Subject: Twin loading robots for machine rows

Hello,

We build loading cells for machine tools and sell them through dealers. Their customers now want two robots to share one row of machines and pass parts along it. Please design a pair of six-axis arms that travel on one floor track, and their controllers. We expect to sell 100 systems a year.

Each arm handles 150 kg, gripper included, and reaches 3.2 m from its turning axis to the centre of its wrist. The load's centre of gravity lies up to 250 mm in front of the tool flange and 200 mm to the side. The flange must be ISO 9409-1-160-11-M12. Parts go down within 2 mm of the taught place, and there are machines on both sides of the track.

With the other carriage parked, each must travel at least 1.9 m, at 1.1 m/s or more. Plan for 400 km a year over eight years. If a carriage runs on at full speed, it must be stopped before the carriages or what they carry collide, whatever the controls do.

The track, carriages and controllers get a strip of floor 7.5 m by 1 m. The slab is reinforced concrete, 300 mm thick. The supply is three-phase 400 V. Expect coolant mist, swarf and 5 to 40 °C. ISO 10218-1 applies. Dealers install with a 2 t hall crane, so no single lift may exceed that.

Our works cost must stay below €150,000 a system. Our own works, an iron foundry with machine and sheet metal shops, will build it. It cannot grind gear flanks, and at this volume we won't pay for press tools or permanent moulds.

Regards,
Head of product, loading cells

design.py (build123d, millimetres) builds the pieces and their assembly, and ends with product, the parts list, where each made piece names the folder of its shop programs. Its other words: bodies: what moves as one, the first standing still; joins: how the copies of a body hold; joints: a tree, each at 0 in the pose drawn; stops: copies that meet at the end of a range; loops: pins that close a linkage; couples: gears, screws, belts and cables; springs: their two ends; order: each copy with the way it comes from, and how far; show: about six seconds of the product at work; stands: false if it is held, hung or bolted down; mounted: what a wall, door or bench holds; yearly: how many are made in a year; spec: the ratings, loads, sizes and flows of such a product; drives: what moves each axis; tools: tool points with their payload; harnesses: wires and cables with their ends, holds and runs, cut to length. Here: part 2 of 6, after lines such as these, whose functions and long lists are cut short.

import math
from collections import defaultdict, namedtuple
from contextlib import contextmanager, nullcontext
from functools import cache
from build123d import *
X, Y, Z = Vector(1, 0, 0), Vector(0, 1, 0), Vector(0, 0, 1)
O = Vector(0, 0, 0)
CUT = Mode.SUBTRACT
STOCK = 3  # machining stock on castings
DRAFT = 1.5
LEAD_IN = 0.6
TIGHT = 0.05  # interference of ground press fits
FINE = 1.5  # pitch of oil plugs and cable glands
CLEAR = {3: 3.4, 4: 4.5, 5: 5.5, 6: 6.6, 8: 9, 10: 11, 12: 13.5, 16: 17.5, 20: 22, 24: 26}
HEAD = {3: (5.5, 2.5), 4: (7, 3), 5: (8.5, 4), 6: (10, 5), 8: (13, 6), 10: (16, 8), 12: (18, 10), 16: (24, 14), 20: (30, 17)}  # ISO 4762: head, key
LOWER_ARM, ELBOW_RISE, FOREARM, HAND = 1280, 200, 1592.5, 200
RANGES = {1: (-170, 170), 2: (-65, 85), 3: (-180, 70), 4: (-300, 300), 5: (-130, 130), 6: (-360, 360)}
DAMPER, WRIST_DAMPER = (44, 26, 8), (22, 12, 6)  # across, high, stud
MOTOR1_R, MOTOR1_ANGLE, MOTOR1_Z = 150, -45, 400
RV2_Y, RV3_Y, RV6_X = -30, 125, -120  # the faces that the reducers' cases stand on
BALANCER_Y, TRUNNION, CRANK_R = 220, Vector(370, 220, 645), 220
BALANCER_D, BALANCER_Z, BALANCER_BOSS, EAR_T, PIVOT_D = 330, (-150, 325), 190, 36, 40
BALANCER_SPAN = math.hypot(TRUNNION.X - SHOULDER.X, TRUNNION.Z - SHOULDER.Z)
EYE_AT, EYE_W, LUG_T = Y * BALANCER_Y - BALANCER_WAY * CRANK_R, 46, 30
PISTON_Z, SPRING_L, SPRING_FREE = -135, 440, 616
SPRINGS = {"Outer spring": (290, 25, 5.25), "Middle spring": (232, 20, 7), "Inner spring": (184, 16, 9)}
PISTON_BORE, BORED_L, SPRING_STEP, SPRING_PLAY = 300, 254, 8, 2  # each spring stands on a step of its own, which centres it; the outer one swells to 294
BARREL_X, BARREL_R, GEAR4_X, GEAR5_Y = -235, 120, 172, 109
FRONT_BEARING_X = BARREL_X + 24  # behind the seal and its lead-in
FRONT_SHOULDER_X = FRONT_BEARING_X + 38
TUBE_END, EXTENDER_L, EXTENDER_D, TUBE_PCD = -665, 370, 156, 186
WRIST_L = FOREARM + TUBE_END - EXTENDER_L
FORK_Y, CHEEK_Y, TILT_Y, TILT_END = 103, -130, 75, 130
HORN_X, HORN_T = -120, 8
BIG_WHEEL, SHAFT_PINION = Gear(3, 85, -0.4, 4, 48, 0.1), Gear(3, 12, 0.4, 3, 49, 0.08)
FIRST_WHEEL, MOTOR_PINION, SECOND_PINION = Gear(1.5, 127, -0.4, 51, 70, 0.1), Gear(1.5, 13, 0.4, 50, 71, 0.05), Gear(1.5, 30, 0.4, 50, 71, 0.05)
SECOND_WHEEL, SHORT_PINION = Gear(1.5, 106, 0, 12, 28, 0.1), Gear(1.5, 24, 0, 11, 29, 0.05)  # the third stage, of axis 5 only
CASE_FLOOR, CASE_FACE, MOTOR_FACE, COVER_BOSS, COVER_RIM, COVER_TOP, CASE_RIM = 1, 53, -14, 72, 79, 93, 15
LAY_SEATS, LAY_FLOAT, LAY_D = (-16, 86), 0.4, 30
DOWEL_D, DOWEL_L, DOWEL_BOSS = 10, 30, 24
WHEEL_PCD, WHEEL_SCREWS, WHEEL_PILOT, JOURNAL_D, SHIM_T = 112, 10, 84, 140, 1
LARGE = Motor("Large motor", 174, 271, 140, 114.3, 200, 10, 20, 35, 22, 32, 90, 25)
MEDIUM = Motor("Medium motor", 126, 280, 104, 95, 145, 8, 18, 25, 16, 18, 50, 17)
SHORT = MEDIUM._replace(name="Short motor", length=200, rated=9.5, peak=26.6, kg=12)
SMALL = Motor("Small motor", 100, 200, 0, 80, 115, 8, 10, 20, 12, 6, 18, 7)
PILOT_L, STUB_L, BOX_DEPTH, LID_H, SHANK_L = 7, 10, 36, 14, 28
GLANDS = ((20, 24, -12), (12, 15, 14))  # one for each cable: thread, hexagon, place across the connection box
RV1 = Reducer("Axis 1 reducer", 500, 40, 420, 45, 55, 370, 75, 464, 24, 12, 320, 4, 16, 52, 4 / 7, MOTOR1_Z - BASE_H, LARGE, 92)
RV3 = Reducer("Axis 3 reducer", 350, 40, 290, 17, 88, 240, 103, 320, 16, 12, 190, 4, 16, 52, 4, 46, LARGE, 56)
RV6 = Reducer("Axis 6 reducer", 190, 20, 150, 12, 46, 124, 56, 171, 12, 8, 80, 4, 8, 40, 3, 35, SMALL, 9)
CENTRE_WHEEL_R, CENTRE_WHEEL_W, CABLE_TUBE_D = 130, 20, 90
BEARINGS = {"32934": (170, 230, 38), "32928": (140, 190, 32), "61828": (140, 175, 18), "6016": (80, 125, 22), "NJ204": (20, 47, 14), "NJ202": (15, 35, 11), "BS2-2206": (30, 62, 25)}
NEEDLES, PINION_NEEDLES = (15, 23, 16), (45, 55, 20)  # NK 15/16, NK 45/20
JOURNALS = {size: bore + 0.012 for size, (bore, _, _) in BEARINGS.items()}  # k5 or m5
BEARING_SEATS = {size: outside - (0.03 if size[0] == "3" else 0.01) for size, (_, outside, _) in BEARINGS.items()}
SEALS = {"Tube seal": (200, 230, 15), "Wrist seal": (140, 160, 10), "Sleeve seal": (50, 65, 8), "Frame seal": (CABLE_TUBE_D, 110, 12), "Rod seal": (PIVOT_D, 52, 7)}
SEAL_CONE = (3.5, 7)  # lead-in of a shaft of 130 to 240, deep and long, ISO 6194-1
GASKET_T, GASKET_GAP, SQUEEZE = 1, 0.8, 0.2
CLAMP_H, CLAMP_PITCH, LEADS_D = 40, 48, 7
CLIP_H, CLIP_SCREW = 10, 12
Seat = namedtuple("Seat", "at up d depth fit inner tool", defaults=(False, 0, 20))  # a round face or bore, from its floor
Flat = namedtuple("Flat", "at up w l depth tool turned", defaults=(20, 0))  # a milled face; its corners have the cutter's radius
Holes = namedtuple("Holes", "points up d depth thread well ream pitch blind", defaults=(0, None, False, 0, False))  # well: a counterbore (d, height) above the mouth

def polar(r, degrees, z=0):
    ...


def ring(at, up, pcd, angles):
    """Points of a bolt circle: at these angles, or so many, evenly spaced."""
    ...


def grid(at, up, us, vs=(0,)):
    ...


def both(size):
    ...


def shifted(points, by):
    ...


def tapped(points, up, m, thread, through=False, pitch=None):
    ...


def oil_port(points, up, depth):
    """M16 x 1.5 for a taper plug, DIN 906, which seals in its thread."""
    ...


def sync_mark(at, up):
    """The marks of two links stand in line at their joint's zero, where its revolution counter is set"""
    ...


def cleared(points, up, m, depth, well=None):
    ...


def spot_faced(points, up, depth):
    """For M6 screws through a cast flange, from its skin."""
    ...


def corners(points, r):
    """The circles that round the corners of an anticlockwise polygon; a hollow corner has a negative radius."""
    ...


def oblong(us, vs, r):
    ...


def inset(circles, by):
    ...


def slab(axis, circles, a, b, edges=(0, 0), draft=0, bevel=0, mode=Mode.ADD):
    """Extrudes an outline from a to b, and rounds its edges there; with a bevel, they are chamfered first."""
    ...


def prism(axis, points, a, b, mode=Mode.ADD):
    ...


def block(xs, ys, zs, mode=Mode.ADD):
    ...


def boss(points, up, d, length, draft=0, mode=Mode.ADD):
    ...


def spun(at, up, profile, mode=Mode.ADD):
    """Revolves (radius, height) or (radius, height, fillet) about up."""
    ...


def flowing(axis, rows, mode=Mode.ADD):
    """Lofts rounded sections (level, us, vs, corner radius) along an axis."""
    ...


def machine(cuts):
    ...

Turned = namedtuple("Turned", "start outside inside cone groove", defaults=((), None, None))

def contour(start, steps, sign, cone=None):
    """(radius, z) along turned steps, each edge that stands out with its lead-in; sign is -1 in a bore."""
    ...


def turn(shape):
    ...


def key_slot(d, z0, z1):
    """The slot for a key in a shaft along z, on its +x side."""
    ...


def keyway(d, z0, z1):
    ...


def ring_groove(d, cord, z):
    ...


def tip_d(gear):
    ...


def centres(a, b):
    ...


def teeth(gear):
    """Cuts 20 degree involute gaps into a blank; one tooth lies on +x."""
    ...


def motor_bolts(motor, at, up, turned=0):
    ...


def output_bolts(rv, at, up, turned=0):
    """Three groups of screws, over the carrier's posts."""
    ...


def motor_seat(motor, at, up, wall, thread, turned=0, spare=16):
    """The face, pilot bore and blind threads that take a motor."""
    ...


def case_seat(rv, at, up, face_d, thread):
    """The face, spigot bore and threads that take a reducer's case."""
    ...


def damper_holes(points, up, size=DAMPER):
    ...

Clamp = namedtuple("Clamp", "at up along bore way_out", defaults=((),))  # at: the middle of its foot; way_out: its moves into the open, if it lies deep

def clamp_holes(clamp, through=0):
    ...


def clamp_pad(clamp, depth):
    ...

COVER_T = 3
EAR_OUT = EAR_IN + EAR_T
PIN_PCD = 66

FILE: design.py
# ---------------------------------------------------------------- balancer, along z from its trunnions toward the eye

NOSE_Z, BUSH_D, ROD_BUSH_L, LID_PCD, LID_T = BALANCER_Z[1] + 25, 44, 40, 358, 18
ROD_SEAL_Z = NOSE_Z - SEALS["Rod seal"][2]
PIVOT_BORE, PIVOT_SEAT, PIVOT_W = BEARINGS["BS2-2206"][0], BEARING_SEATS["BS2-2206"], BEARINGS["BS2-2206"][2]  # the eye's bearing carries 32 of its 60 kN
EYE_Z, EYE_NECK = BALANCER_SPAN - CRANK_R, 90
BALANCER_FLANGE = corners([tuple(polar(198, 22.5 + 45 * k))[:2] for k in range(8)], 70)
BALANCER_HOUSING_CUTS = (
    Seat(Z * BALANCER_Z[0], -Z, 410, STOCK + 1),
    tapped(ring(Z * BALANCER_Z[0], -Z, LID_PCD, 8), -Z, 12, 22, True),
    Seat(Z * (BALANCER_Z[0] + BORED_L + 10), -Z, PISTON_BORE, BORED_L + 10, True, tool=63),
    Seat(Z * NOSE_Z, Z, 130, STOCK + 1), Seat(Z * ROD_SEAL_Z, Z, *SEALS["Rod seal"][1:], True), Seat(Z * (ROD_SEAL_Z - ROD_BUSH_L), Z, BUSH_D, ROD_BUSH_L, True),
    *(cut for s in (-1, 1) for cut in (
        Seat(Y * s * BALANCER_BOSS, Y * s, 130, STOCK + 1),
        Seat(Y * s * (BALANCER_BOSS - PIVOT_W), Y * s, PIVOT_SEAT, PIVOT_W, True), Seat(Y * s * (BALANCER_BOSS - PIVOT_W - 2), Y * s, 54, 2))),
    Seat(Z * (ROD_SEAL_Z - ROD_BUSH_L - 7), Z, PIVOT_D + 1.5, 7),
    tapped([Vector(BALANCER_D / 2 + 12, 0, 70)], X, 12, 15),  # for a lifting eye
)


def make_balancer_housing(cuts=BALANCER_HOUSING_CUTS):
    r, (rear, front), ledge, seat = BALANCER_D / 2, BALANCER_Z, ROD_SEAL_Z - ROD_BUSH_L - 6, PISTON_Z + SPRING_L
    with BuildPart() as housing:
        spun(O, Z, [(0, rear), (r, rear), (r, front, 14), (112, front), (106, front + 8), (62, front + 8, 6), (55, NOSE_Z + STOCK), (0, NOSE_Z + STOCK)])
        slab(Z, BALANCER_FLANGE, rear - STOCK, rear + 22, (0, 4))
        for s in (-1, 1):
            spun(O, Y * s, [(0, 140), (70, 140), (58, BALANCER_BOSS + STOCK), (0, BALANCER_BOSS + STOCK)])
        boss(BALANCER_HOUSING_CUTS[-1].points, -X, 44, 20)
        barrel = [(PISTON_BORE / 2 - STOCK, rear - 9), (PISTON_BORE / 2 - STOCK, rear + BORED_L), (r - 11, rear + BORED_L + 14), (r - 11, seat - SPRING_STEP, 4)]
        pockets = [((d + SPRING_PLAY) / 2 + flare, seat + SPRING_STEP * (k - flare)) for k, (d, _, _) in enumerate(SPRINGS.values()) for flare in (1, 0)]
        floor = pockets[-1][1]
        spun(O, Z, [(0, rear - 9), *barrel, *pockets, (44, floor, 6), (36, ledge), (BUSH_D / 2 - STOCK, ledge), (BUSH_D / 2 - STOCK, NOSE_Z + 9), (0, NOSE_Z + 9)], CUT)
        machine(cuts)
    return housing.part


LID_HOLES = cleared(ring(Z * LID_T, Z, LID_PCD, 8), Z, 12, LID_T, (20, 3))
LID_VENTS = tapped(ring(Z * 32, Z, 180, 3), Z, 10, 11, True)  # they also take the jack screws that unload the pins
BALANCER_LID_CUTS = (Seat(O, -Z, 410, STOCK + 1), LID_HOLES, LID_VENTS)


def make_balancer_lid(cuts=BALANCER_LID_CUTS):
    with BuildPart() as lid:
        slab(Z, BALANCER_FLANGE, -STOCK, LID_T + 2, draft=DRAFT)
        spun(O, Z, [(0, 10), (166, 10), (140, 32, 30), (0, 32)])
        spun(O, Z, [(0, -9), (152, -9), (132, 21, 20), (0, 21)], CUT)
        machine(cuts)
    return lid.part


ROD_L = round(EYE_Z - EYE_NECK - PISTON_Z, 2)
ROD = Turned(-25, ((30, 7), (27, 12), (39.93, ROD_L), (27, ROD_L + 5), (30, ROD_L + 36)))  # M30 x 2 at both ends, with locking liquid
ROD_CUTS = (Holes((Vector(0, PIVOT_D / 2, ROD_L - 18),), Y, 10, PIVOT_D),)  # for a tommy bar
GUIDE_RING, GUIDE_RING_Z = (PISTON_BORE - 3.1, PISTON_BORE - 0.1, 9.5), -11.85  # in a 9.7 wide groove; it keeps the piston 0.7 off the bore
SPIGOTS = tuple((d - 2 * wire - SPRING_PLAY, SPRING_STEP * k) for k, (d, wire, _) in enumerate(SPRINGS.values(), 1))
PISTON = Turned(-25, ((148, -14), (PISTON_BORE - 1.5, 0), *SPIGOTS), ((30, 12), (130, SPIGOTS[-1][1])), groove=(GUIDE_RING[0], GUIDE_RING_Z, GUIDE_RING_Z + 9.7))
PISTON_CUTS = (Holes(ring(Z * 12, Z, 110, 2), Z, 10, 37),)  # for a pin spanner, and for the air


def make_balancer_rod(cuts=ROD_CUTS):
    with BuildPart() as rod:
        turn(ROD)
        machine(cuts)
    return rod.part


def make_piston(cuts=PISTON_CUTS):
    with BuildPart() as piston:
        turn(PISTON)
        machine(cuts)
    return piston.part


ROD_EYE_CUTS = (
    *(Flat(Vector(0, s * EYE_W / 2, -24), Y * s, 114, 164, STOCK + 1) for s in (1, -1)),
    Seat(Y * PIVOT_W / 2, -Y, PIVOT_SEAT, (EYE_W + PIVOT_W) / 2, True),
    Seat(Z * -EYE_NECK, -Z, 90, STOCK + 1), tapped([Z * -EYE_NECK], -Z, 30, 40),
)


def make_rod_eye(cuts=ROD_EYE_CUTS):
    with BuildPart() as eye:
        slab(Y, [(0, 0, 43), (-22, 1 - EYE_NECK, 4), (22, 1 - EYE_NECK, 4)], -EYE_W / 2 - STOCK, EYE_W / 2 + STOCK)
        boss(Y * -40, Y, 55, 80, mode=CUT)
        machine(cuts)
    return eye.part


PIN_HEAD = 10
PIN_CUTS = (cleared(ring(Z * PIN_HEAD, Z, PIN_PCD, 3), Z, 8, PIN_HEAD),)
PIN_SHOULDER = BALANCER_BOSS - EAR_OUT + 0.2
TRUNNION_PIN = Turned(PIN_SHOULDER - PIVOT_W, ((PIVOT_BORE - 0.02, PIN_SHOULDER), (PIVOT_D - 0.02, 0), (88, PIN_HEAD)))
EYE_PIN = Turned(-EYE_W - 2 - 2 * LUG_T, ((PIVOT_BORE - 0.02, 0), TRUNNION_PIN.outside[-1]))


def make_trunnion_pin(cuts=PIN_CUTS):
    with BuildPart() as pin:
        turn(TRUNNION_PIN)
        machine(cuts)
    return pin.part


def make_eye_pin(cuts=PIN_CUTS):
    with BuildPart() as pin:
        turn(EYE_PIN)
        machine(cuts)
    return pin.part


# ---------------------------------------------------------------- arm housing, about axis 3

TUBE_AT = Z * ELBOW_RISE
TRAIN_ANGLE = 12
TRAIN_WAY = Vector(0, -math.cos(math.radians(TRAIN_ANGLE)), -math.sin(math.radians(TRAIN_ANGLE)))
WHEEL4_AT = TUBE_AT + X * GEAR4_X
LAY4_AT = WHEEL4_AT + TRAIN_WAY * centres(BIG_WHEEL, SHAFT_PINION)
PINION4_AT = LAY4_AT + TRAIN_WAY * centres(FIRST_WHEEL, MOTOR_PINION)
MOTOR3_AT = Y * (RV3_Y - RV3.gap)
CASE4 = [(0, ELBOW_RISE, 150), (-286, 192, 46), (-286, 104, 46)]
CASE4_SCREWS = (*ring(WHEEL4_AT, X, 285, (-90, -40, 10, 60, 110)), *(Vector(GEAR4_X, y, z) for y, z in ((-180, 278), (-306, 225), (-318, 83), (-160, 62))))
HORN_SCREWS = tuple(Vector(HORN_X, y, z) for y, z in ((112, 300), (134, 262)))
HORN_CLAMP = Clamp(Vector(HORN_X + HORN_T, 335, 255), X, Y, 27)
SIDE_CLAMP = Clamp(Vector(-20, -141, 123), Z.rotate(Axis.X, 12), X, 23, (Vector(-40, 0, 1), Z * -25, X * -95, Y * -200))  # a key reaches its screws from above, between the barrel and motor 4
HOUSING_CLAMPS = (Clamp(Vector(-198, 36, 342), Z, Y, 27), SIDE_CLAMP, Clamp(Vector(188, -96, 42), -Z, X, 18))
TOP_PAD = tapped(grid((25, -42, 330), Z, both(200)), Z, 12, 14)  # for the user's equipment
SIDE_PAD = tapped(grid((-130, -128, 300), Z, both(72)), Z, 12, 20)
CASE4_DOWELS = (Vector(GEAR4_X, -85, 65), Vector(GEAR4_X, -140, 290))
HOUSING_PLUG = oil_port([Vector(0, 70, -125)], -Y, 34)
STOP_LUG_Y, STOP_LUG_Z, STOP_LUG_T = 232, 187, 26
HOUSING_DAMPERS = (tapped([Vector(-170, STOP_LUG_Y - 25, STOP_LUG_Z)], -Z, DAMPER[2], STOP_LUG_T, True), damper_holes([Vector(HORN_X, STOP_LUG_Y - 32, 228)], X))  # they meet the lower arm's flanks


def dowel_holes(points, axis, in_cover=False):
    return Holes(shifted(points, axis * CASE_FACE), -axis if in_cover else axis, DOWEL_D + 0.02 * in_cover, DOWEL_L / 2 + 2, ream=True, blind=True)


def floor_seat(at, up, d, relief, tool=20):
    """For a lay shaft's bearing in the floor of a gear case; the relief clears the inner ring."""
    return Seat(at + up * LAY_SEATS[0], up, d, CASE_FLOOR - LAY_SEATS[0], True, tool=tool), Seat(at + up * (LAY_SEATS[0] - 2), up, relief, 2, tool=tool)


def cover_seat(at, up, d, relief, tool=20):
    floor = LAY_SEATS[1] + LAY_FLOAT
    return Seat(at + up * floor, -up, d, floor - COVER_BOSS, True, tool=tool), Seat(at + up * (LAY_SEATS[1] + 1.5), -up, relief, 1.5, tool=tool)


ARM_HOUSING_CUTS = (
    *case_seat(RV3, Y * RV3_Y, Y, 362, 24),
    *motor_seat(LARGE, MOTOR3_AT, -Y, 26, 13), HOUSING_PLUG,
    Seat(TUBE_AT + X * BARREL_X, -X, 290, STOCK + 1), Seat(TUBE_AT + X * FRONT_SHOULDER_X, -X, BEARING_SEATS["32934"], FRONT_SHOULDER_X - BARREL_X, True),
    Flat(Vector(GEAR4_X + CASE_FACE, -90, ELBOW_RISE), X, 510, 330, STOCK + 1),
    Seat(WHEEL4_AT - X * (32 + SHIM_T), X, BEARING_SEATS["32928"], 32 + SHIM_T + CASE_FLOOR, True),
    *floor_seat(LAY4_AT, X, BEARING_SEATS["NJ204"], 38),
    *motor_seat(MEDIUM, PINION4_AT + X * MOTOR_FACE, -X, 15, 15, spare=12),
    tapped(shifted(CASE4_SCREWS, X * CASE_FACE), X, 6, 12), dowel_holes(CASE4_DOWELS, X),
    tapped(HORN_SCREWS, X, 8, 17), TOP_PAD, SIDE_PAD, *HOUSING_DAMPERS,
    sync_mark((177, 112, 0), X), sync_mark(TUBE_AT + Vector(BARREL_X + 10, 0, 140), Z),
    *map(clamp_holes, HOUSING_CLAMPS),
)


def make_arm_housing(cuts=ARM_HOUSING_CUTS):
    front = GEAR4_X + MOTOR_FACE - STOCK
    with BuildPart() as housing:
        spun(TUBE_AT, X, [(0, BARREL_X - STOCK), (140, BARREL_X - STOCK), (140, -192, 12), (BARREL_R + 1, -156, 30), (BARREL_R, 128, 20), (140, front + 2), (0, front + 2)])
        spun(O, Y, [(0, 70), (172, 70, 14), (179, RV3_Y + STOCK), (0, RV3_Y + STOCK)])
        for x in (-128, 104):  # webs from the barrel down to the ring
            slab(X, corners([(80, -90), (80, 150), (-100, 150), (-60, 70, 40)], 8), x, x + 22, (6, 6))
        slab(X, inset(CASE4, 4), front, GEAR4_X + 30, (8, 0))
        slab(X, CASE4, GEAR4_X + 22, GEAR4_X + CASE_FACE + STOCK, (3, 0))  # the gear case's flange
        boss(LAY4_AT - X * 26, X, 66, 12)
        slab(Z, [(-75, -42, 19), (125, -42, 19)], 290, 330, (0, 4))
        slab(Z, [(-45, 40, 14), (125, 40, 14)], 290, 328, (0, 4))
        slab(Z, oblong((-172, -88), (-140, -90), 8), 150, 282, (6, 6))
        boss(SIDE_PAD.points, -Z, 34, 50)
        slab(X, corners([(60, 230), (146, 230), (150, 280), (116, 322), (60, 300)], 10), HORN_X - 28, HORN_X, (4, 0))
        stop_lug = [(-196, STOP_LUG_Z), (HORN_X, STOP_LUG_Z), (HORN_X, 256), (HORN_X - STOP_LUG_T, 256), (HORN_X - STOP_LUG_T, STOP_LUG_Z + STOP_LUG_T, 8), (-196, STOP_LUG_Z + STOP_LUG_T)]
        slab(Y, corners(stop_lug, 3), 80, STOP_LUG_Y)
        slab(X, corners([(-124, 109), (-70, 120), (-84, 142), (-112, 127)], 2), SIDE_CLAMP.at.X - 14, SIDE_CLAMP.at.X + 14)
        for clamp in HOUSING_CLAMPS:
            clamp_pad(clamp, 20)
        slab(Y, oblong(both(196), both(196), 30), -130, MOTOR3_AT.Y - STOCK, mode=CUT)  # room for motor 3
        spun(O, Y, [(0, 60), (LARGE.pilot / 2 - STOCK, 60), (LARGE.pilot / 2 - STOCK, 104), (RV3.body_d / 2 - STOCK, 104, 2), (RV3.body_d / 2 - STOCK, 140), (0, 140)], CUT)
        spun(TUBE_AT, X, [(0, -250), (112, -250), (112, FRONT_SHOULDER_X - STOCK), (104, FRONT_SHOULDER_X - STOCK), (104, -150, 20), (91, -120, 20), (91, 110), (86, 125), (86, 142), (92, 142), (92, 190), (0, 190)], CUT)
        slab(X, inset(CASE4, CASE_RIM), GEAR4_X + CASE_FLOOR, 230, (3, 0), mode=CUT)
        boss(motor_bolts(MEDIUM, PINION4_AT, X), X, 24, 10, 8)
        boss(shifted(CASE4_DOWELS, X * (CASE_FACE + STOCK)), -X, DOWEL_BOSS, DOWEL_L)
        boss(PINION4_AT - X * 30, X, MEDIUM.pilot - 2 * STOCK, 40, mode=CUT)
        machine(cuts)
    return housing.part


def gear_cover(axis, case, level, dowels, bosses):
    """A cast lid over a train of spur gears, with bosses for what it carries."""
    slab(axis, case, level + CASE_FACE - STOCK, level + COVER_RIM, (0, 1.5), DRAFT)
    slab(axis, inset(case, 16), level + COVER_RIM - 2, level + COVER_TOP, (0, 12), 8)
    slab(axis, inset(case, CASE_RIM - 1), level + CASE_FACE - 9, level + COVER_BOSS + 1, (0, 2), DRAFT, mode=CUT)
    slab(axis, inset(case, 26), level + COVER_BOSS - 2, level + COVER_TOP - 7, (0, 6), 8, mode=CUT)
    boss(shifted(dowels, axis * (CASE_FACE - STOCK)), axis, DOWEL_BOSS, COVER_RIM - CASE_FACE)
    for at, d, face in bosses:
        boss(at + axis * (COVER_TOP - 5), -axis, d, COVER_TOP - 5 - face, 4)


COVER4_HOLES = spot_faced(shifted(CASE4_SCREWS, X * COVER_RIM), X, COVER_RIM - CASE_FACE)
COVER4_PLUG = oil_port([Vector(GEAR4_X + COVER_TOP, -270, 186)], X, 19)
AXIS_4_COVER_CUTS = (
    Flat(Vector(GEAR4_X + CASE_FACE, -90, ELBOW_RISE), -X, 510, 330, STOCK + 1),
    *cover_seat(LAY4_AT, X, BEARING_SEATS["NJ204"], 38), Seat(PINION4_AT + X * (COVER_BOSS + NEEDLES[2]), -X, NEEDLES[1] - 0.02, NEEDLES[2], True, tool=12),
    Seat(WHEEL4_AT + X * (COVER_TOP + 0.5), -X, 54, 21.5, True), COVER4_HOLES, COVER4_PLUG, dowel_holes(CASE4_DOWELS, X, True),
)


def make_axis_4_cover(cuts=AXIS_4_COVER_CUTS):
    with BuildPart() as cover:
        gear_cover(X, CASE4, GEAR4_X, CASE4_DOWELS, [(LAY4_AT, 72, COVER_BOSS), (WHEEL4_AT, 70, COVER_BOSS), (PINION4_AT, 42, COVER_BOSS), (COVER4_PLUG.points[0] - X * COVER_TOP, 34, COVER_BOSS + 2)])
        machine(cuts)
    return cover.part


HORN_HOLES = cleared(shifted(HORN_SCREWS, X * HORN_T), X, 8, HORN_T)
CABLE_HORN_CUTS = (clamp_holes(HORN_CLAMP, HORN_T),)


def make_cable_horn(cuts=CABLE_HORN_CUTS):
    """Carries the harness over the head of the lower arm."""
    with BuildPart() as horn:
        edge = [(92, 290), (140, 196), (300, 186, 40), (354, 160, 30), (354, 90), (372, 90), (380, 300, 60), (352, 372, 26), (180, 298, 60), (104, 322)]
        slab(X, corners(edge, 8), HORN_X, HORN_X + HORN_T)
        slab(X, corners([(228, 216), (290, 212), (284, 268)], 8), HORN_X, HORN_X + HORN_T, mode=CUT)
        boss(HOUSING_DAMPERS[1].points, X, CLEAR[DAMPER[2]], HORN_T, mode=CUT)
        machine([HORN_HOLES, *cuts])
    return horn.part


# ---------------------------------------------------------------- forearm tube, along z toward the rear, from above axis 3

PORT_AT, SEATS_FROM = Vector(0, -108, -418), -270
PORT = [(0, PORT_AT.Z - 24, 46), (0, PORT_AT.Z + 24, 46)]
PORT_SCREWS = grid(PORT_AT, -Y, (0,), both(118))
TUBE_STEPS = ((SEALS["Tube seal"][0], FRONT_BEARING_X), (BEARINGS["32934"][0] + TIGHT, FRONT_SHOULDER_X + 3), (152, GEAR4_X - 50), (JOURNAL_D + TIGHT, GEAR4_X))
TUBE_SEATS = Turned(SEATS_FROM, TUBE_STEPS, cone=(FRONT_BEARING_X, *SEAL_CONE))
TUBE_SHAFT_CUTS = (
    Seat(Z * GEAR4_X, Z, 160, STOCK + 1), Seat(Z * (GEAR4_X - 7), Z, WHEEL_PILOT + 0.04, 7, True),
    Seat(Z * TUBE_END, -Z, 230, STOCK + 1), Seat(Z * (TUBE_END + 7), -Z, 150.04, 7, True),
    tapped(ring(Z * TUBE_END, -Z, TUBE_PCD, 8), -Z, 12, 30, True), tapped(ring(Z * GEAR4_X, Z, WHEEL_PCD, range(0, 360, 360 // WHEEL_SCREWS)), Z, 10, 20),
    Flat(PORT_AT, -Y, 116, 164, STOCK + 1), tapped(PORT_SCREWS, -Y, 6, 11), sync_mark((-97, 0, SEATS_FROM - 12), -X),
)


def make_tube_shaft(cuts=TUBE_SHAFT_CUTS):
    rough = [(d / 2 + STOCK, z + STOCK) for d, z in TUBE_STEPS]
    with BuildPart() as tube:
        outside = [(110, TUBE_END - STOCK), (110, TUBE_END + 30, 4), (85, TUBE_END + 30), (85, TUBE_END + 44, 10), (92, TUBE_END + 60, 10), (92, -528), (98, -522), (98, -508), (96, -504), (97, -262), (rough[0][0], -252),
                   rough[0], (rough[1][0], rough[0][1]), rough[1], (rough[2][0], rough[1][1]), rough[2], (rough[3][0], rough[2][1]), rough[3]]
        inside = [(39, GEAR4_X + STOCK), (39, 136, 6), (63, 100, 20), (63, -200, 20), (84, -270, 20), (82, -520, 20), (70, -610, 20), (70, TUBE_END - STOCK)]
        spun(O, Z, outside + inside)
        slab(Y, PORT, -80, PORT_AT.Y - STOCK)
        slab(Y, [(0, PORT_AT.Z + z, 34) for z in both(30)], -60, -120, mode=CUT)
        if cuts:
            seats = contour(SEATS_FROM, TUBE_STEPS, 1, TUBE_SEATS.cone)[1:]
            spun(O, Z, [*seats, (seats[-1][0], 180), (120, 180), (120, seats[0][1])], CUT)
        machine(cuts)
    return tube.part


PORT_HOLES = cleared(shifted(PORT_SCREWS, Y * -COVER_T), -Y, 6, COVER_T)


def make_tube_cover():
    with BuildPart() as cover:
        slab(Y, PORT, PORT_AT.Y, PORT_AT.Y - COVER_T)
        machine([PORT_HOLES])
    return cover.part


EXTENDER_FLANGE = 24
EXTENDER_HOLES = (cleared(ring(Z * -EXTENDER_FLANGE, -Z, TUBE_PCD, 8), -Z, 12, EXTENDER_FLANGE),
                  cleared(ring(Z * (EXTENDER_FLANGE - EXTENDER_L), Z, TUBE_PCD, 8), Z, 12, EXTENDER_FLANGE))
EXTENDER_RIM, EXTENDER_BORE, SPIGOT = 220, 132, (149.9, 6)


def make_extender(cuts=EXTENDER_HOLES):
    r, h, stock = SPIGOT[0] / 2, SPIGOT[1], 0 if cuts else STOCK
    half = [(EXTENDER_BORE / 2, h + stock), (r + stock - LEAD_IN, h + stock), (r + stock, h + stock - LEAD_IN), (r + stock, stock), (EXTENDER_RIM / 2, stock),
            (EXTENDER_RIM / 2, -EXTENDER_FLANGE, 4), (EXTENDER_D / 2, -EXTENDER_FLANGE, 5)]
    with BuildPart() as extender:
        spun(O, Z, half + [(x, -EXTENDER_L - z, *rest) for x, z, *rest in half[::-1]])
        machine(cuts)
    return extender.part


# ---------------------------------------------------------------- spur gears of axes 4 and 5

SLEEVE_SEAL_Z = BIG_WHEEL.z1 - 10
BIG_BLANK = Turned(-5, ((WHEEL_PILOT, 0), (150, BIG_WHEEL.z0), (tip_d(BIG_WHEEL), BIG_WHEEL.z1)), ((58, SLEEVE_SEAL_Z), (SEALS["Sleeve seal"][1], BIG_WHEEL.z1)))
BIG_WHEEL_CUTS = (Seat(Z * 18, Z, 224, BIG_WHEEL.z1 - 18, inner=146), cleared(ring(Z * 24, Z, WHEEL_PCD, WHEEL_SCREWS), Z, 10, 24, (18, BIG_WHEEL.z1 - 24)), tapped(ring(Z * BIG_WHEEL.z1, Z, WHEEL_PCD, (0, 108, 180, 288)), Z, 8, BIG_WHEEL.z1, True))  # the threads take a puller
LAY_BLANK = Turned(LAY_SEATS[0], ((JOURNALS["NJ204"], -2), (27, SHAFT_PINION.z0), (tip_d(SHAFT_PINION), SHAFT_PINION.z1), (LAY_D + TIGHT, COVER_BOSS), (JOURNALS["NJ204"], LAY_SEATS[1])))
LAY_SLOT = key_slot(LAY_D, FIRST_WHEEL.z1 - 18, FIRST_WHEEL.z1)
FIRST_BLANK = Turned(SHAFT_PINION.z1, ((50, FIRST_WHEEL.z0), (tip_d(FIRST_WHEEL), FIRST_WHEEL.z1)), ((LAY_D, FIRST_WHEEL.z1),))
SECOND_BLANK = Turned(SECOND_WHEEL.z0 - 6, ((50, SECOND_WHEEL.z0), (tip_d(SECOND_WHEEL), SECOND_WHEEL.z1)), ((LAY_D, SECOND_WHEEL.z1),))
SECOND_SHAFT = Turned(LAY_SEATS[0], ((JOURNALS["NJ202"], LAY_SEATS[0] + BEARINGS["NJ202"][2]), (21, SECOND_BLANK.start), (LAY_D + TIGHT, SECOND_WHEEL.z1), (38, SECOND_PINION.z0),
                                     (tip_d(SECOND_PINION), SECOND_PINION.z1), (21, LAY_SEATS[1] - BEARINGS["NJ202"][2]), (JOURNALS["NJ202"], LAY_SEATS[1])))
SECOND_SLOT = key_slot(LAY_D, SECOND_BLANK.start + 2, SECOND_BLANK.start + 2 + LAY_SLOT.l)
SHANK = (MEDIUM.bore + 0.03, MOTOR_FACE + STUB_L)
PINION_BLANK = Turned(SHANK[1] - SHANK_L, (SHANK, (17.2, MOTOR_PINION.z0), (tip_d(MOTOR_PINION), MOTOR_PINION.z1), (NEEDLES[0], COVER_BOSS + NEEDLES[2] - 1)))
SHORT_BLANK = Turned(SHANK[1] - SHANK_L, (SHANK, (21, SHORT_PINION.z0), (tip_d(SHORT_PINION), SHORT_PINION.z1)))  # 95 MPa
PINION_SLOT = key_slot(MEDIUM.bore, PINION_BLANK.start + 4, PINION_BLANK.start + 24)
GEAR_TRUNNION = Turned(-5, ((WHEEL_PILOT - 0.06, 0), (JOURNALS["61828"], GEAR5_Y - TILT_Y)), ((0, 8), (WHEEL_PILOT + 0.04, GEAR5_Y - TILT_Y)), (0, *SEAL_CONE))
GEAR_TRUNNION_CUTS = (cleared(ring(Z * (GEAR5_Y - TILT_Y), Z, WHEEL_PCD, WHEEL_SCREWS), Z, 10, GEAR5_Y - TILT_Y),)
CABLE_TRUNNION = Turned(-4, ((48, 0), (JOURNALS["6016"], 33), (96, 41)), ((42, 41),))
LEAD_CLIP = Vector(-43, 0, CABLE_TRUNNION.outside[-1][1])  # holds the leads of motor 6 on the tilting side
CABLE_TRUNNION_CUTS = (cleared(ring(Z * 34, Z, 62, 6), Z, 6, 34, (11, 7)), tapped([LEAD_CLIP + X * CLIP_SCREW], Z, 4, 8))
SLEEVE_END = SLEEVE_SEAL_Z - 12
CABLE_SLEEVE = Turned(SLEEVE_END, ((SEALS["Sleeve seal"][0], COVER_BOSS - 2), (53.88, COVER_TOP), (62, COVER_TOP + 5)), ((42, COVER_TOP + 5),), (SLEEVE_END, 2, 6))  # the seal's land is hardened and ground


def make_big_wheel(cuts=BIG_WHEEL_CUTS):
    with BuildPart() as wheel:
        turn(BIG_BLANK)
        machine(cuts)
        if cuts:
            teeth(BIG_WHEEL)
    return wheel.part


def pinion_shaft(blank, gear, cuts):
    with BuildPart() as shaft:
        turn(blank)
        machine(cuts)
        if cuts:
            teeth(gear)
    return shaft.part


def keyed_wheel(blank, gear):
    with BuildPart() as wheel:
        turn(blank)
        keyway(LAY_D, blank.start, gear.z1)
        teeth(gear)
    return wheel.part


def make_lay_shaft(cuts=(LAY_SLOT,)):
    return pinion_shaft(LAY_BLANK, SHAFT_PINION, cuts)


def make_second_shaft(cuts=(SECOND_SLOT,)):
    return pinion_shaft(SECOND_SHAFT, SECOND_PINION, cuts)


def make_motor_pinion(cuts=(PINION_SLOT,)):
    return pinion_shaft(PINION_BLANK, MOTOR_PINION, cuts)


def make_short_pinion(cuts=(PINION_SLOT,)):
    return pinion_shaft(SHORT_BLANK, SHORT_PINION, cuts)


def make_first_wheel():
    return keyed_wheel(FIRST_BLANK, FIRST_WHEEL)


def make_second_wheel():
    return keyed_wheel(SECOND_BLANK, SECOND_WHEEL)


def make_gear_trunnion(cuts=GEAR_TRUNNION_CUTS):
    with BuildPart() as trunnion:
        turn(GEAR_TRUNNION)
        machine(cuts)
    return trunnion.part


def make_cable_trunnion(cuts=CABLE_TRUNNION_CUTS):
    with BuildPart() as trunnion:
        turn(CABLE_TRUNNION)
        machine(cuts)
    return trunnion.part


def make_cable_sleeve():
    with BuildPart() as sleeve:
        turn(CABLE_SLEEVE)
    return sleeve.part


# ---------------------------------------------------------------- wrist, about its centre

WHEEL5_AT = Y * GEAR5_Y
LAY5_AT = WHEEL5_AT + X * centres(BIG_WHEEL, SHAFT_PINION)
LAY5_BOSS = LAY5_AT - Y * 24
SECOND_AT = LAY5_AT + X * centres(FIRST_WHEEL, SECOND_PINION)
PINION5_AT = SECOND_AT + X * centres(SECOND_WHEEL, SHORT_PINION)
CASE5 = [(0, 0, 150), (376, 0, 84)]
CHEEK = [(0, 0, 92), (425, 0, 92)]
CASE5_SCREWS = (*ring(WHEEL5_AT, Y, 285, (90, 150, 210, 270)), *(Vector(x, GEAR5_Y, s * z) for x, z in ((150, 118), (290, 93), (430, 54)) for s in (-1, 1)))
CASE5_DOWELS = grid(WHEEL5_AT + X * 110, Y, (0,), both(240))
CHEEK_SCREWS = (*grid((212, CHEEK_Y, 0), -Y, both(330), both(160)), Vector(-80, CHEEK_Y, 0), Vector(505, CHEEK_Y, 0))
CHEEK_CLAMP = Clamp(Vector(276, -111, 0), -Y, X, LEADS_D)
COLLAR_LEAN = 15  # the clamp's screws point out of the window under the wrist cover; the whole forearm is free to take the twist of axis 4
COLLAR_CLAMP = Clamp(Vector(512, 44, 0), polar(1, -90 - COLLAR_LEAN), polar(1, -COLLAR_LEAN), 18, (Vector(-13, -48, 0), Vector(-30, -30, 0), Y * -130))
STRIKER_Z, STRIKER_Y, TILT_STOP = 58, -90, RANGES[5][1] + 2


def beside_hand(along, off, side):
    """A place beside the hand at its stop, above the fork's middle or below."""
    u, v, _ = polar(along, 180 - TILT_STOP) + polar(off, 90 - TILT_STOP)
    return Vector(u, 0, side * v)


DAMPER_FOOT = STRIKER_Z + WRIST_DAMPER[1]
FORK_DAMPERS = tuple(damper_holes([beside_hand(along, DAMPER_FOOT, s) + Y * STRIKER_Y for along in (84, 107)], beside_hand(0, -1, s), WRIST_DAMPER) for s in (-1, 1))
WRIST_FORK_CUTS = (
    Flat(Vector(155, GEAR5_Y + CASE_FACE, 0), Y, 636, 330, STOCK + 1),
    Seat(Y * (TILT_Y + 2), Y, SEALS["Wrist seal"][1], 14), Seat(WHEEL5_AT - Y * 18, Y, BEARING_SEATS["61828"], 18 + CASE_FLOOR, True),
    *floor_seat(LAY5_AT, Y, BEARING_SEATS["NJ204"], 38), *floor_seat(SECOND_AT, Y, BEARING_SEATS["NJ202"], 29),
    tapped(shifted(CASE5_SCREWS, Y * CASE_FACE), Y, 6, 12), dowel_holes(CASE5_DOWELS, Y),
    Flat(Vector(212, CHEEK_Y, 0), -Y, 636, 210, STOCK + 1),
    Seat(Y * (SHIM_T - TILT_Y - 11), -Y, BEARING_SEATS["6016"], 25 + SHIM_T, True),
    *motor_seat(SHORT, PINION5_AT + Y * MOTOR_FACE, -Y, 15, 15),
    tapped(CHEEK_SCREWS, -Y, 6, 14), clamp_holes(CHEEK_CLAMP), clamp_holes(COLLAR_CLAMP),
    *FORK_DAMPERS, sync_mark((0, TILT_Y + 9, 95.5), Z),
    Seat(X * WRIST_L, X, 230, STOCK + 1), Seat(X * (WRIST_L - 7), X, 150.04, 7, True), tapped(ring(X * WRIST_L, X, TUBE_PCD, 8), X, 12, 29),
)

def make_wrist_fork(cuts=WRIST_FORK_CUTS):
    with BuildPart() as fork:
        flowing(X, [(190, (-122, 136), both(172), 26), (320, (-122, 134), both(172), 28), (440, (-120, 118), both(172), 40), (520, both(188), both(188), 88)])
        boss(Vector(160, 0, -110), Z, 2 * FORK_Y + 2, 220, mode=CUT)
        spun(O, X, [(0, 500), (90, 500), (106, 520, 10), (106, WRIST_L + STOCK), (0, WRIST_L + STOCK)])
        slab(Y, CASE5, FORK_Y, GEAR5_Y + CASE_FACE + STOCK, (6, 0))
        slab(Y, CHEEK, -FORK_Y, CHEEK_Y - STOCK, (6, 0))
        slab(Y, [(400, 0, 89), (425, 0, 89)], -50, -110, (20, 0))
        for y in (-84, 96):  # ribs that lead the fork's load to the collar
            slab(Z, [(290, y, 8), (470, y / 12, 8)], -96, 96, (5, 5))
        spun(O, Y, [(0, TILT_Y + 3), (95, TILT_Y + 3), (97, FORK_Y + 1), (0, FORK_Y + 1)])
        spun(O, -Y, [(0, TILT_Y + 3), (76, TILT_Y + 3), (82, FORK_Y + 1), (0, FORK_Y + 1)])
        boss(LAY5_BOSS, Y, 74, 20)
        slab(Y, oblong((86, 240), both(28), 4), LAY5_BOSS.Y + 2, FORK_Y + 1, (3, 0))  # feeds the bearing's hub and this boss from the bridge as the iron freezes
        wedge = [beside_hand(along, DAMPER_FOOT, s) for along, s in ((122, 1), (69, 1), (69, -1), (122, -1))]
        slab(Y, corners([(p.X, p.Z) for p in wedge] + [(156, -26), (156, 26)], 2), -TILT_Y - 3.5, -FORK_Y - 1)  # carries the dampers
        slab(Y, inset(CASE5, CASE_RIM), GEAR5_Y + CASE_FLOOR, 170, (3, 0), mode=CUT)
        slab(Y, inset(CHEEK, 20), CHEEK_CLAMP.at.Y, -140, (3, 0), mode=CUT)
        slab(Y, oblong((PINION5_AT.X - 73, PINION5_AT.X + 73), both(146), 30), -140, GEAR5_Y + MOTOR_FACE - STOCK, mode=CUT)
        flowing(X, [(420, (-100, 90), both(140), 32), (475, (-90, 86), both(140), 46), (520, both(128), both(128), 62)], CUT)
        boss(X * 500, X, EXTENDER_BORE, 80, mode=CUT)
        slab(Y, oblong((400, 490), both(96), 36), -140, -60, mode=CUT)
        clamp_pad(COLLAR_CLAMP, 32)
        spun(O, Y, [(0, 70), (77, 70), (77, 94), (84, 94), (84, 120), (0, 120)], CUT)
        spun(O, -Y, [(0, 70), (56, 70), (56, 89), (59, 89), (59, 120), (0, 120)], CUT)
        boss(motor_bolts(SHORT, PINION5_AT, Y), Y, 24, 10, 8)
        boss(shifted(CASE5_DOWELS, Y * (CASE_FACE + STOCK)), -Y, DOWEL_BOSS, DOWEL_L)
        boss(PINION5_AT - Y * 30, Y, SHORT.pilot - 2 * STOCK, 40, mode=CUT)
        machine(cuts)
    return fork.part


COVER5_HOLES = spot_faced(shifted(CASE5_SCREWS, Y * COVER_RIM), Y, COVER_RIM - CASE_FACE)
COVER5_PLUG = oil_port([Vector(0, GEAR5_Y + COVER_TOP, 70)], Y, 19)
AXIS_5_COVER_CUTS = (
    Flat(Vector(155, GEAR5_Y + CASE_FACE, 0), -Y, 636, 330, STOCK + 1),
    *cover_seat(LAY5_AT, Y, BEARING_SEATS["NJ204"], 38), *cover_seat(SECOND_AT, Y, BEARING_SEATS["NJ202"], 29),
    COVER5_HOLES, COVER5_PLUG, dowel_holes(CASE5_DOWELS, Y, True),
)


def make_axis_5_cover(cuts=AXIS_5_COVER_CUTS):
    with BuildPart() as cover:
        gear_cover(Y, CASE5, GEAR5_Y, CASE5_DOWELS, [(LAY5_AT, 72, COVER_BOSS), (SECOND_AT, 52, COVER_BOSS), (COVER5_PLUG.points[0] - Y * COVER_TOP, 34, COVER_BOSS + 2)])
        machine(cuts)
    return cover.part


WRIST_COVER_H = 40
WRIST_COVER_HOLES = cleared(shifted(CHEEK_SCREWS, Y * -18), -Y, 6, 18, (11, 24))
WRIST_COVER_CUTS = (Flat(Vector(212, CHEEK_Y, 0), Y, 636, 210, STOCK + 1), WRIST_COVER_HOLES)


def make_wrist_cover(cuts=WRIST_COVER_CUTS):
    top = CHEEK_Y - WRIST_COVER_H
    with BuildPart() as cover:
        slab(Y, CHEEK, CHEEK_Y + STOCK, top, (0, 14), 3)
        with BuildPart(mode=CUT):
            slab(Y, inset(CHEEK, 5), CHEEK_Y + 9, top + 6, (0, 9), 3)
            boss(shifted(CHEEK_SCREWS, Y * -WRIST_COVER_H), Y, 24, WRIST_COVER_H + 10, 2, CUT)
        prism(Z, [(84, top - 1), (132, top - 1), (126, top + 2), (90, top + 2)], -100, 100, CUT)  # the waist across the cover
        machine(cuts)
    return cover.part


def make_wrist_gasket():
    with BuildPart() as gasket:
        slab(Y, CHEEK, CHEEK_Y, CHEEK_Y - GASKET_T)
        slab(Y, inset(CHEEK, 20), CHEEK_Y, CHEEK_Y - GASKET_T, mode=CUT)
        boss(CHEEK_SCREWS, -Y, CLEAR[6], GASKET_T, mode=CUT)
    return gasket.part


MOTOR6_AT = X * (RV6_X + RV6.gap)
TILT = oblong(both(2 * TILT_Y - 4), both(146), 22)
TILT_SCREWS = grid(X * TILT_END, X, both(118), both(118))
TILT_PLUG = tapped([Vector(-96, 0, -86)], -Z, 16, 16, pitch=FINE)  # fills and drains axis 6, as axis 4 turns it up or down
TILT_HOUSING_CUTS = (
    Seat(Y * TILT_Y, Y, 176, STOCK + 1), Seat(Y * (TILT_Y - 6), Y, WHEEL_PILOT + 0.04, 6, True), tapped(ring(Y * TILT_Y, Y, WHEEL_PCD, WHEEL_SCREWS), Y, 10, 30),
    Seat(Y * -TILT_Y, -Y, 176, STOCK + 1), Seat(Y * -58, -Y, 48.04, TILT_Y - 58, True), tapped(ring(Y * -TILT_Y, -Y, 62, 6), -Y, 6, 17, True),
    *case_seat(RV6, X * RV6_X, -X, 204, 13),
    Flat(X * TILT_END, X, 170, 170, STOCK + 1), *motor_seat(SMALL, MOTOR6_AT, X, 21, 12), tapped(TILT_SCREWS, X, 6, 14),
    Seat(TILT_PLUG.points[0], -Z, 28, 14, tool=12), TILT_PLUG, Holes(TILT_PLUG.points, -Z, 6, 48),
    sync_mark((0, TILT_Y - 9, 82), Z), sync_mark((RV6_X + 10, 0, 97), Z),
)


def make_tilt_housing(cuts=TILT_HOUSING_CUTS):
    with BuildPart() as housing:
        spun(O, X, [(0, -101), (95, -101), (70, -50), (0, -50)])
        block((-110, 0), both(2 * TILT_Y - 6), both(200), Mode.INTERSECT)
        spun(O, X, [(0, RV6_X - STOCK), (97, RV6_X - STOCK), (97, -99, 3), (0, -99)])
        slab(X, TILT, -100, TILT_END + STOCK)
        slab(Z, oblong((-62, 96), both(64), 12), -80, 80, (3, 3))  # a rib along its back, and one below
        boss(Y * -(TILT_Y + STOCK), Y, 164, 2 * (TILT_Y + STOCK))
        with BuildPart():  # the striker, which meets the fork's dampers
            slab(Y, oblong((RV6_X + 2, -66), both(2 * STRIKER_Z), 2), -60, STRIKER_Y - 9)
            boss(Y * (2 - TILT_Y), -Y, 180, 40, mode=CUT)
        slab(X, oblong(both(118), both(118), 30), MOTOR6_AT.X + STOCK, 140, mode=CUT)
        spun(O, X, [(0, -130), (RV6.body_d / 2 - STOCK, -130), (RV6.body_d / 2 - STOCK, -105), (SMALL.pilot / 2 - STOCK, -105), (SMALL.pilot / 2 - STOCK, -80), (0, -80)], CUT)
        machine(cuts)
    return housing.part


TILT_COVER_HOLES = spot_faced(shifted(TILT_SCREWS, X * 8), X, 8)
TILT_COVER_CUTS = (Flat(X * TILT_END, -X, 170, 170, STOCK + 1), TILT_COVER_HOLES)


def make_tilt_cover(cuts=TILT_COVER_CUTS):
    dome = oblong(both(134), both(134), 50)
    with BuildPart() as cover:
        slab(X, TILT, TILT_END - STOCK, TILT_END + 8, draft=DRAFT)
        slab(X, dome, TILT_END + 6, TILT_END + 72, (0, 24), 5)
        slab(X, inset(dome, 4), TILT_END - 6, TILT_END + 67, (0, 19), 5, mode=CUT)
        machine(cuts)
    return cover.part


def make_tilt_gasket():
    with BuildPart() as gasket:
        slab(X, TILT, TILT_END, TILT_END + GASKET_T)
        slab(X, oblong(both(126), both(126), 46), TILT_END, TILT_END + GASKET_T, mode=CUT)
        boss(TILT_SCREWS, X, CLEAR[6], GASKET_T, mode=CUT)
    return gasket.part


DISC_T = HAND + RV6_X - RV6.top
TOOL_DISC = Turned(-4, ((186, 4), (200, DISC_T)), ((RV6.out_d + 0.04, 0), (0, DISC_T - 8), (100, DISC_T)))  # ISO 9409-1-160-11-M12
DISC_BOLTS = cleared(output_bolts(RV6, Z * 7, Z), Z, 8, 7, (14, DISC_T - 15))
TOOL_DISC_CUTS = (DISC_BOLTS, tapped(ring(Z * DISC_T, Z, 160, range(-60, 270, 30)), Z, 12, DISC_T + 4, True), Holes(ring(Z * DISC_T, Z, 160, [270]), Z, 12, DISC_T + 4, ream=True),
                  sync_mark((0, -100, 12), -Y))


def make_tool_disc(cuts=TOOL_DISC_CUTS):
    with BuildPart() as disc:
        turn(TOOL_DISC)
        machine(cuts)
    return disc.part


def lid_screws(motor, z):
    return grid(Z * z, Z, both(motor.box - 28), both(motor.box - 28))


def lid_cuts(motor):
    return (Flat(O, -Z, motor.box + 24, motor.box + 24, STOCK + 1), cleared(lid_screws(motor, 8), Z, 5, 8, (10, LID_H - 8)))


def motor_lid(motor, cuts):
    edge = oblong(both(motor.box), both(motor.box), 22)
    with BuildPart() as lid:
        slab(Z, edge, -STOCK, LID_H, (0, 5), 3)
        with BuildPart(mode=CUT):
            slab(Z, inset(edge, 5), -6, LID_H - 5, (0, 3), 3)
            boss(lid_screws(motor, LID_H), -Z, 22, LID_H + 8, 3, CUT)
        machine(cuts)
    return lid.part


def motor_gasket(motor):
    with BuildPart() as gasket:
        slab(Z, oblong(both(motor.box), both(motor.box), 22), 0, GASKET_T)
        slab(Z, oblong(both(motor.box - 12), both(motor.box - 42), 6), 0, GASKET_T, mode=CUT)
        boss(lid_screws(motor, 0), Z, CLEAR[5], GASKET_T, mode=CUT)
    return gasket.part


def make_large_motor_gasket():
    return motor_gasket(LARGE)


def make_medium_motor_gasket():
    return motor_gasket(MEDIUM)


LARGE_MOTOR_COVER_CUTS, MEDIUM_MOTOR_COVER_CUTS = lid_cuts(LARGE), lid_cuts(MEDIUM)


def make_large_motor_cover(cuts=LARGE_MOTOR_COVER_CUTS):
    return motor_lid(LARGE, cuts)


def make_medium_motor_cover(cuts=MEDIUM_MOTOR_COVER_CUTS):
    return motor_lid(MEDIUM, cuts)


# ---------------------------------------------------------------- servo motors (bought): flange on z = 0, shaft along +z, insides

def motor_levels(motor):
    """Where the winding ends, the brake ends, and the resolver begins and ends."""
    floor = -motor.length + (BOX_DEPTH if motor.box else 0)
    return floor + 56, floor + 28, floor + 18, floor + 4


def motor_sockets(motor):
    """The mouths of the power and the resolver socket, which open toward -x; a motor without a box has sealed leads there."""
    z = -motor.length + BOX_DEPTH / 2 if motor.box else MOTOR6_AT.X
    x = motor.box / 2 - 20 if motor.box else 6 - motor.side / 2
    return [Vector(x, y if motor.box else y / 2, z) for _, _, y in GLANDS]


def gland_holes(motor):
    return [tapped([Vector(-motor.box / 2, at.Y, at.Z)], -X, m, 6, True, FINE) for at, (m, _, _) in zip(motor_sockets(motor), GLANDS) if motor.box]


def stator_threads(motor):
    return (tapped(lid_screws(motor, -motor.length), -Z, 5, 12), *gland_holes(motor)) if motor.box else ()


def rotor_threads(motor):
    return (tapped([Z * (STUB_L - SHANK_L - 1)], Z, 8, 20),) if motor is LARGE else ()


@cache
def make_stator(motor):
    half, cut = motor.side / 2, (motor.pcd / 2 - HEAD[motor.bolt][0] / 2 - 1.5) * math.sqrt(2) - motor.side / 2
    winding, brake, resolver, end = motor_levels(motor)
    power = motor_sockets(motor)[0]
    with BuildPart() as stator:
        slab(Z, oblong(both(motor.side), both(motor.side), motor.side / 8), -motor.flange, 0)
        octagon = [(half, -cut), (half, cut), (cut, half), (-cut, half), (-half, cut), (-half, -cut), (-cut, -half), (cut, -half)]
        slab(Z, inset(corners(octagon, 5), 1), end - 4, -motor.flange)
        boss(O, Z, motor.pilot, PILOT_L)
        ring_groove(motor.pilot, 2, PILOT_L / 2)
        if motor.box:
            edge = oblong(both(motor.box), both(motor.box), 22)
            slab(Z, edge, -motor.length, end - 4)
            slab(Y, oblong((0, 24), (-96, -56), 3), half - 3, half)  # rating plate
            slab(Z, oblong((6 - motor.box / 2, power.X), both(motor.box - 42), 6), -motor.length, end - 4, mode=CUT)
        else:
            slab(X, oblong(both(36), (power.Z - 16, power.Z + 16), 4), -half, power.X, mode=CUT)
        r, room = motor.shaft / 2 + 0.03, motor.side * 0.32
        spun(O, Z, [(0, PILOT_L), (r, PILOT_L), (r, -motor.flange), (motor.side / 4 + 1, -motor.flange), (motor.side / 4 + 1, winding), (room, winding), (room, brake),
                    (r, brake), (r, resolver), (28, resolver), (28, end), (0, end)], CUT)
        machine([cleared(motor_bolts(motor, O, Z), Z, motor.bolt, motor.flange), *stator_threads(motor)])
    return stator.part


@cache
def make_rotor(motor):
    winding, _, _, end = motor_levels(motor)
    with BuildPart() as rotor:
        turn(Turned(end + 0.1, ((motor.shaft, winding + 2), (motor.side / 2, -motor.flange - 0.1), (motor.shaft, STUB_L)), ((0, STUB_L - SHANK_L - 1), (motor.bore, STUB_L))))
        keyway(motor.bore, STUB_L - SHANK_L, STUB_L)
        machine(rotor_threads(motor))
    return rotor.part


@cache
def make_ring(bore, outside, width, start=0):
    with BuildPart() as part:
        with BuildSketch(Plane.XY.offset(start)):
            Circle(outside / 2)
            Circle(bore / 2, mode=CUT)
        extrude(amount=width)
    return part.part


def make_brake(motor):
    winding, brake, _, _ = motor_levels(motor)
    return make_ring(motor.shaft + 0.6, motor.side * 0.64, winding - brake, brake)


def make_resolver(motor):
    _, _, resolver, end = motor_levels(motor)
    return make_ring(motor.shaft + 0.6, 56, resolver - end, end)


# ---------------------------------------------------------------- cycloidal reducers (bought), insides

Works = namedtuple("Works", "r pin_r throw crank_r wheel_r gears discs race")


def works(rv):
    """Radii of the pin circle and a pin; the throw of the eccentrics; radii of the cranks' circle and their wheels; the levels of wheels and discs; a main bearing's width."""
    r, race = rv.out_d / 2 - 4, round((rv.top + rv.spigot) / 10)
    crank_r = 110 if rv is RV1 else round(0.26 * rv.out_d)
    gears = (rv.top - 26, rv.top - 14) if rv is RV1 else (1 - rv.spigot, race - rv.spigot)
    first = 4 + race + (-rv.spigot if rv is RV1 else gears[1] + 0.1)
    return Works(r, 0.03 * r, 0.012 * r, crank_r, crank_r * rv.spur / (1 + rv.spur), gears, (first, rv.top - 2 * rv.out_m - 6), race)


def reduction(rv):
    return rv.pins * rv.spur * CENTRE_WHEEL_R / (MOTOR1_R - CENTRE_WHEEL_R) if rv is RV1 else 1 + rv.pins * rv.spur


def case_bolts(rv):
    return cleared(ring(Z * rv.flange_t, Z, rv.case_pcd, rv.case_n), Z, rv.case_m, rv.flange_t)


def carrier_threads(rv):
    return (tapped(output_bolts(rv, Z * rv.top, Z), Z, rv.out_m, round(1.7 * rv.out_m) + 1, True),)


@cache
def make_reducer_case(rv):
    w, bore = works(rv), rv.out_d / 2 + 0.5
    with BuildPart() as case:
        spun(O, Z, [(bore, -rv.spigot), (rv.body_d / 2, -rv.spigot), (rv.body_d / 2, 0), (rv.flange_d / 2, 0), (rv.flange_d / 2, rv.flange_t), (rv.body_d / 2, rv.flange_t),
                    (rv.body_d / 2, rv.body_top), (bore, rv.body_top), (bore, w.discs[1]), (w.r, w.discs[1]), (w.r, w.discs[0]), (bore, w.discs[0])])
        boss(ring(Z * w.discs[0], Z, 2 * w.r, [360 * k / rv.pins for k in range(rv.pins)]), Z, 2 * w.pin_r, w.discs[1] - w.discs[0])
        ring_groove(rv.body_d, 3, -rv.spigot / 2)
        machine([case_bolts(rv)])
    return case.part


def make_main_bearing(rv):
    return make_ring(0.9 * rv.out_d + 0.06, rv.out_d + 1, works(rv).race)


@cache
def make_reducer_carrier(rv):
    w, r, seat = works(rv), rv.out_d / 2, 0.45 * rv.out_d
    low, high = w.discs[0] - w.race - 0.05, w.discs[1] + w.race + 0.05
    with BuildPart() as carrier:
        spun(O, Z, [(0, low - 3.95), (r, low - 3.95), (r, low), (seat, low), (seat, w.discs[0]), (0, w.discs[0])])
        boss(ring(Z * w.discs[0], Z, 1.24 * r, 3), Z, 0.4 * r, w.discs[1] - w.discs[0])
        spun(O, Z, [(0, w.discs[1]), (seat, w.discs[1]), (seat, high), (r, high), (r, rv.top), (0, rv.top)])
        boss(ring(Z * -rv.spigot, Z, 2 * w.crank_r, (0, 120, 240)), Z, 0.18 * r + 0.06, rv.spigot + (rv.top if rv is RV1 else high + 1), mode=CUT)
        if rv is RV1:
            boss(Z * -rv.spigot, Z, CABLE_TUBE_D + 4, 200, mode=CUT)
            boss(Z * (w.gears[0] - 0.1), Z, 2 * CENTRE_WHEEL_R + 6, 40, mode=CUT)
            boss(ring(Z * (w.gears[0] - 0.1), Z, 2 * w.crank_r, (0, 120, 240)), Z, 2 * w.wheel_r + 6, 40, mode=CUT)
            boss(Vector(MOTOR1_R, 0, w.gears[1] - 1), Z, 48, 40, mode=CUT)
            collar = w.gears[1] + CENTRE_WHEEL_W + 1.1
            spun(O, Z, [(47, w.gears[0] - 1), (54, w.gears[0] - 1), (54, collar), (60, collar), (60, collar + 3), (47, collar + 3)])
            ring_groove(rv.out_d, 3, rv.top - 5)
        machine(carrier_threads(rv))
    return carrier.part


@cache
def make_crankshaft(rv):
    w, r = works(rv), rv.out_d / 2
    half = (w.discs[1] - w.discs[0]) / 2
    ends = (w.discs[0] - w.race, w.gears[1]) if rv is RV1 else (w.gears[0], w.discs[1] + w.race)
    with BuildPart() as crank:
        boss(Z * ends[0], Z, 0.18 * r, ends[1] - ends[0])
        boss(Z * w.gears[0], Z, 2 * w.wheel_r - 0.4, w.gears[1] - w.gears[0])
        for k, side in enumerate((1, -1)):
            spun(Vector(0, side * w.throw, w.discs[0] + k * half), Z, [(0, 0.1), (0.15 * r, 0.1), (0.15 * r, 1.4), (0.13 * r, 1.4), (0.13 * r, half - 1.4), (0.15 * r, half - 1.4), (0.15 * r, half - 0.1), (0, half - 0.1)])
    return crank.part


@cache
def make_cycloid_disc(rv):
    w, r, n = works(rv), rv.out_d / 2, rv.pins

    def rim(t):
        path = polar(w.r, t) - polar(w.throw, n * t + 90)
        return path - (polar(w.r, t) - polar(n * w.throw, n * t + 90)).normalized() * (w.pin_r + 0.003 * r)

    lobe = 360 / (n - 1)
    edges = [Edge.make_three_point_arc(*(rim(lobe * (k + f - 0.25)) for f in part)) for k in range(n - 1) for part in ((-0.14, 0, 0.14), (0.14, 0.5, 0.86))]
    with BuildPart() as disc:
        with BuildSketch():
            add(Face(Wire(edges)))
            with PolarLocations(w.crank_r, 3):
                Circle(0.13 * r + 0.04, mode=CUT)
            with PolarLocations(0.62 * r, 3, 60):
                Circle(0.2 * r + w.throw + 1, mode=CUT)
            Circle(0.27 * r, mode=CUT)
        extrude(amount=(w.discs[1] - w.discs[0]) / 2 - 3, dir=Z)
    return disc.part


DRAW_BOLT = cleared([Z * (STUB_L + 14)], Z, 8, SHANK_L + 14, (14, 100))  # holds the hanging pinion of axis 1 against the end of its motor's shaft
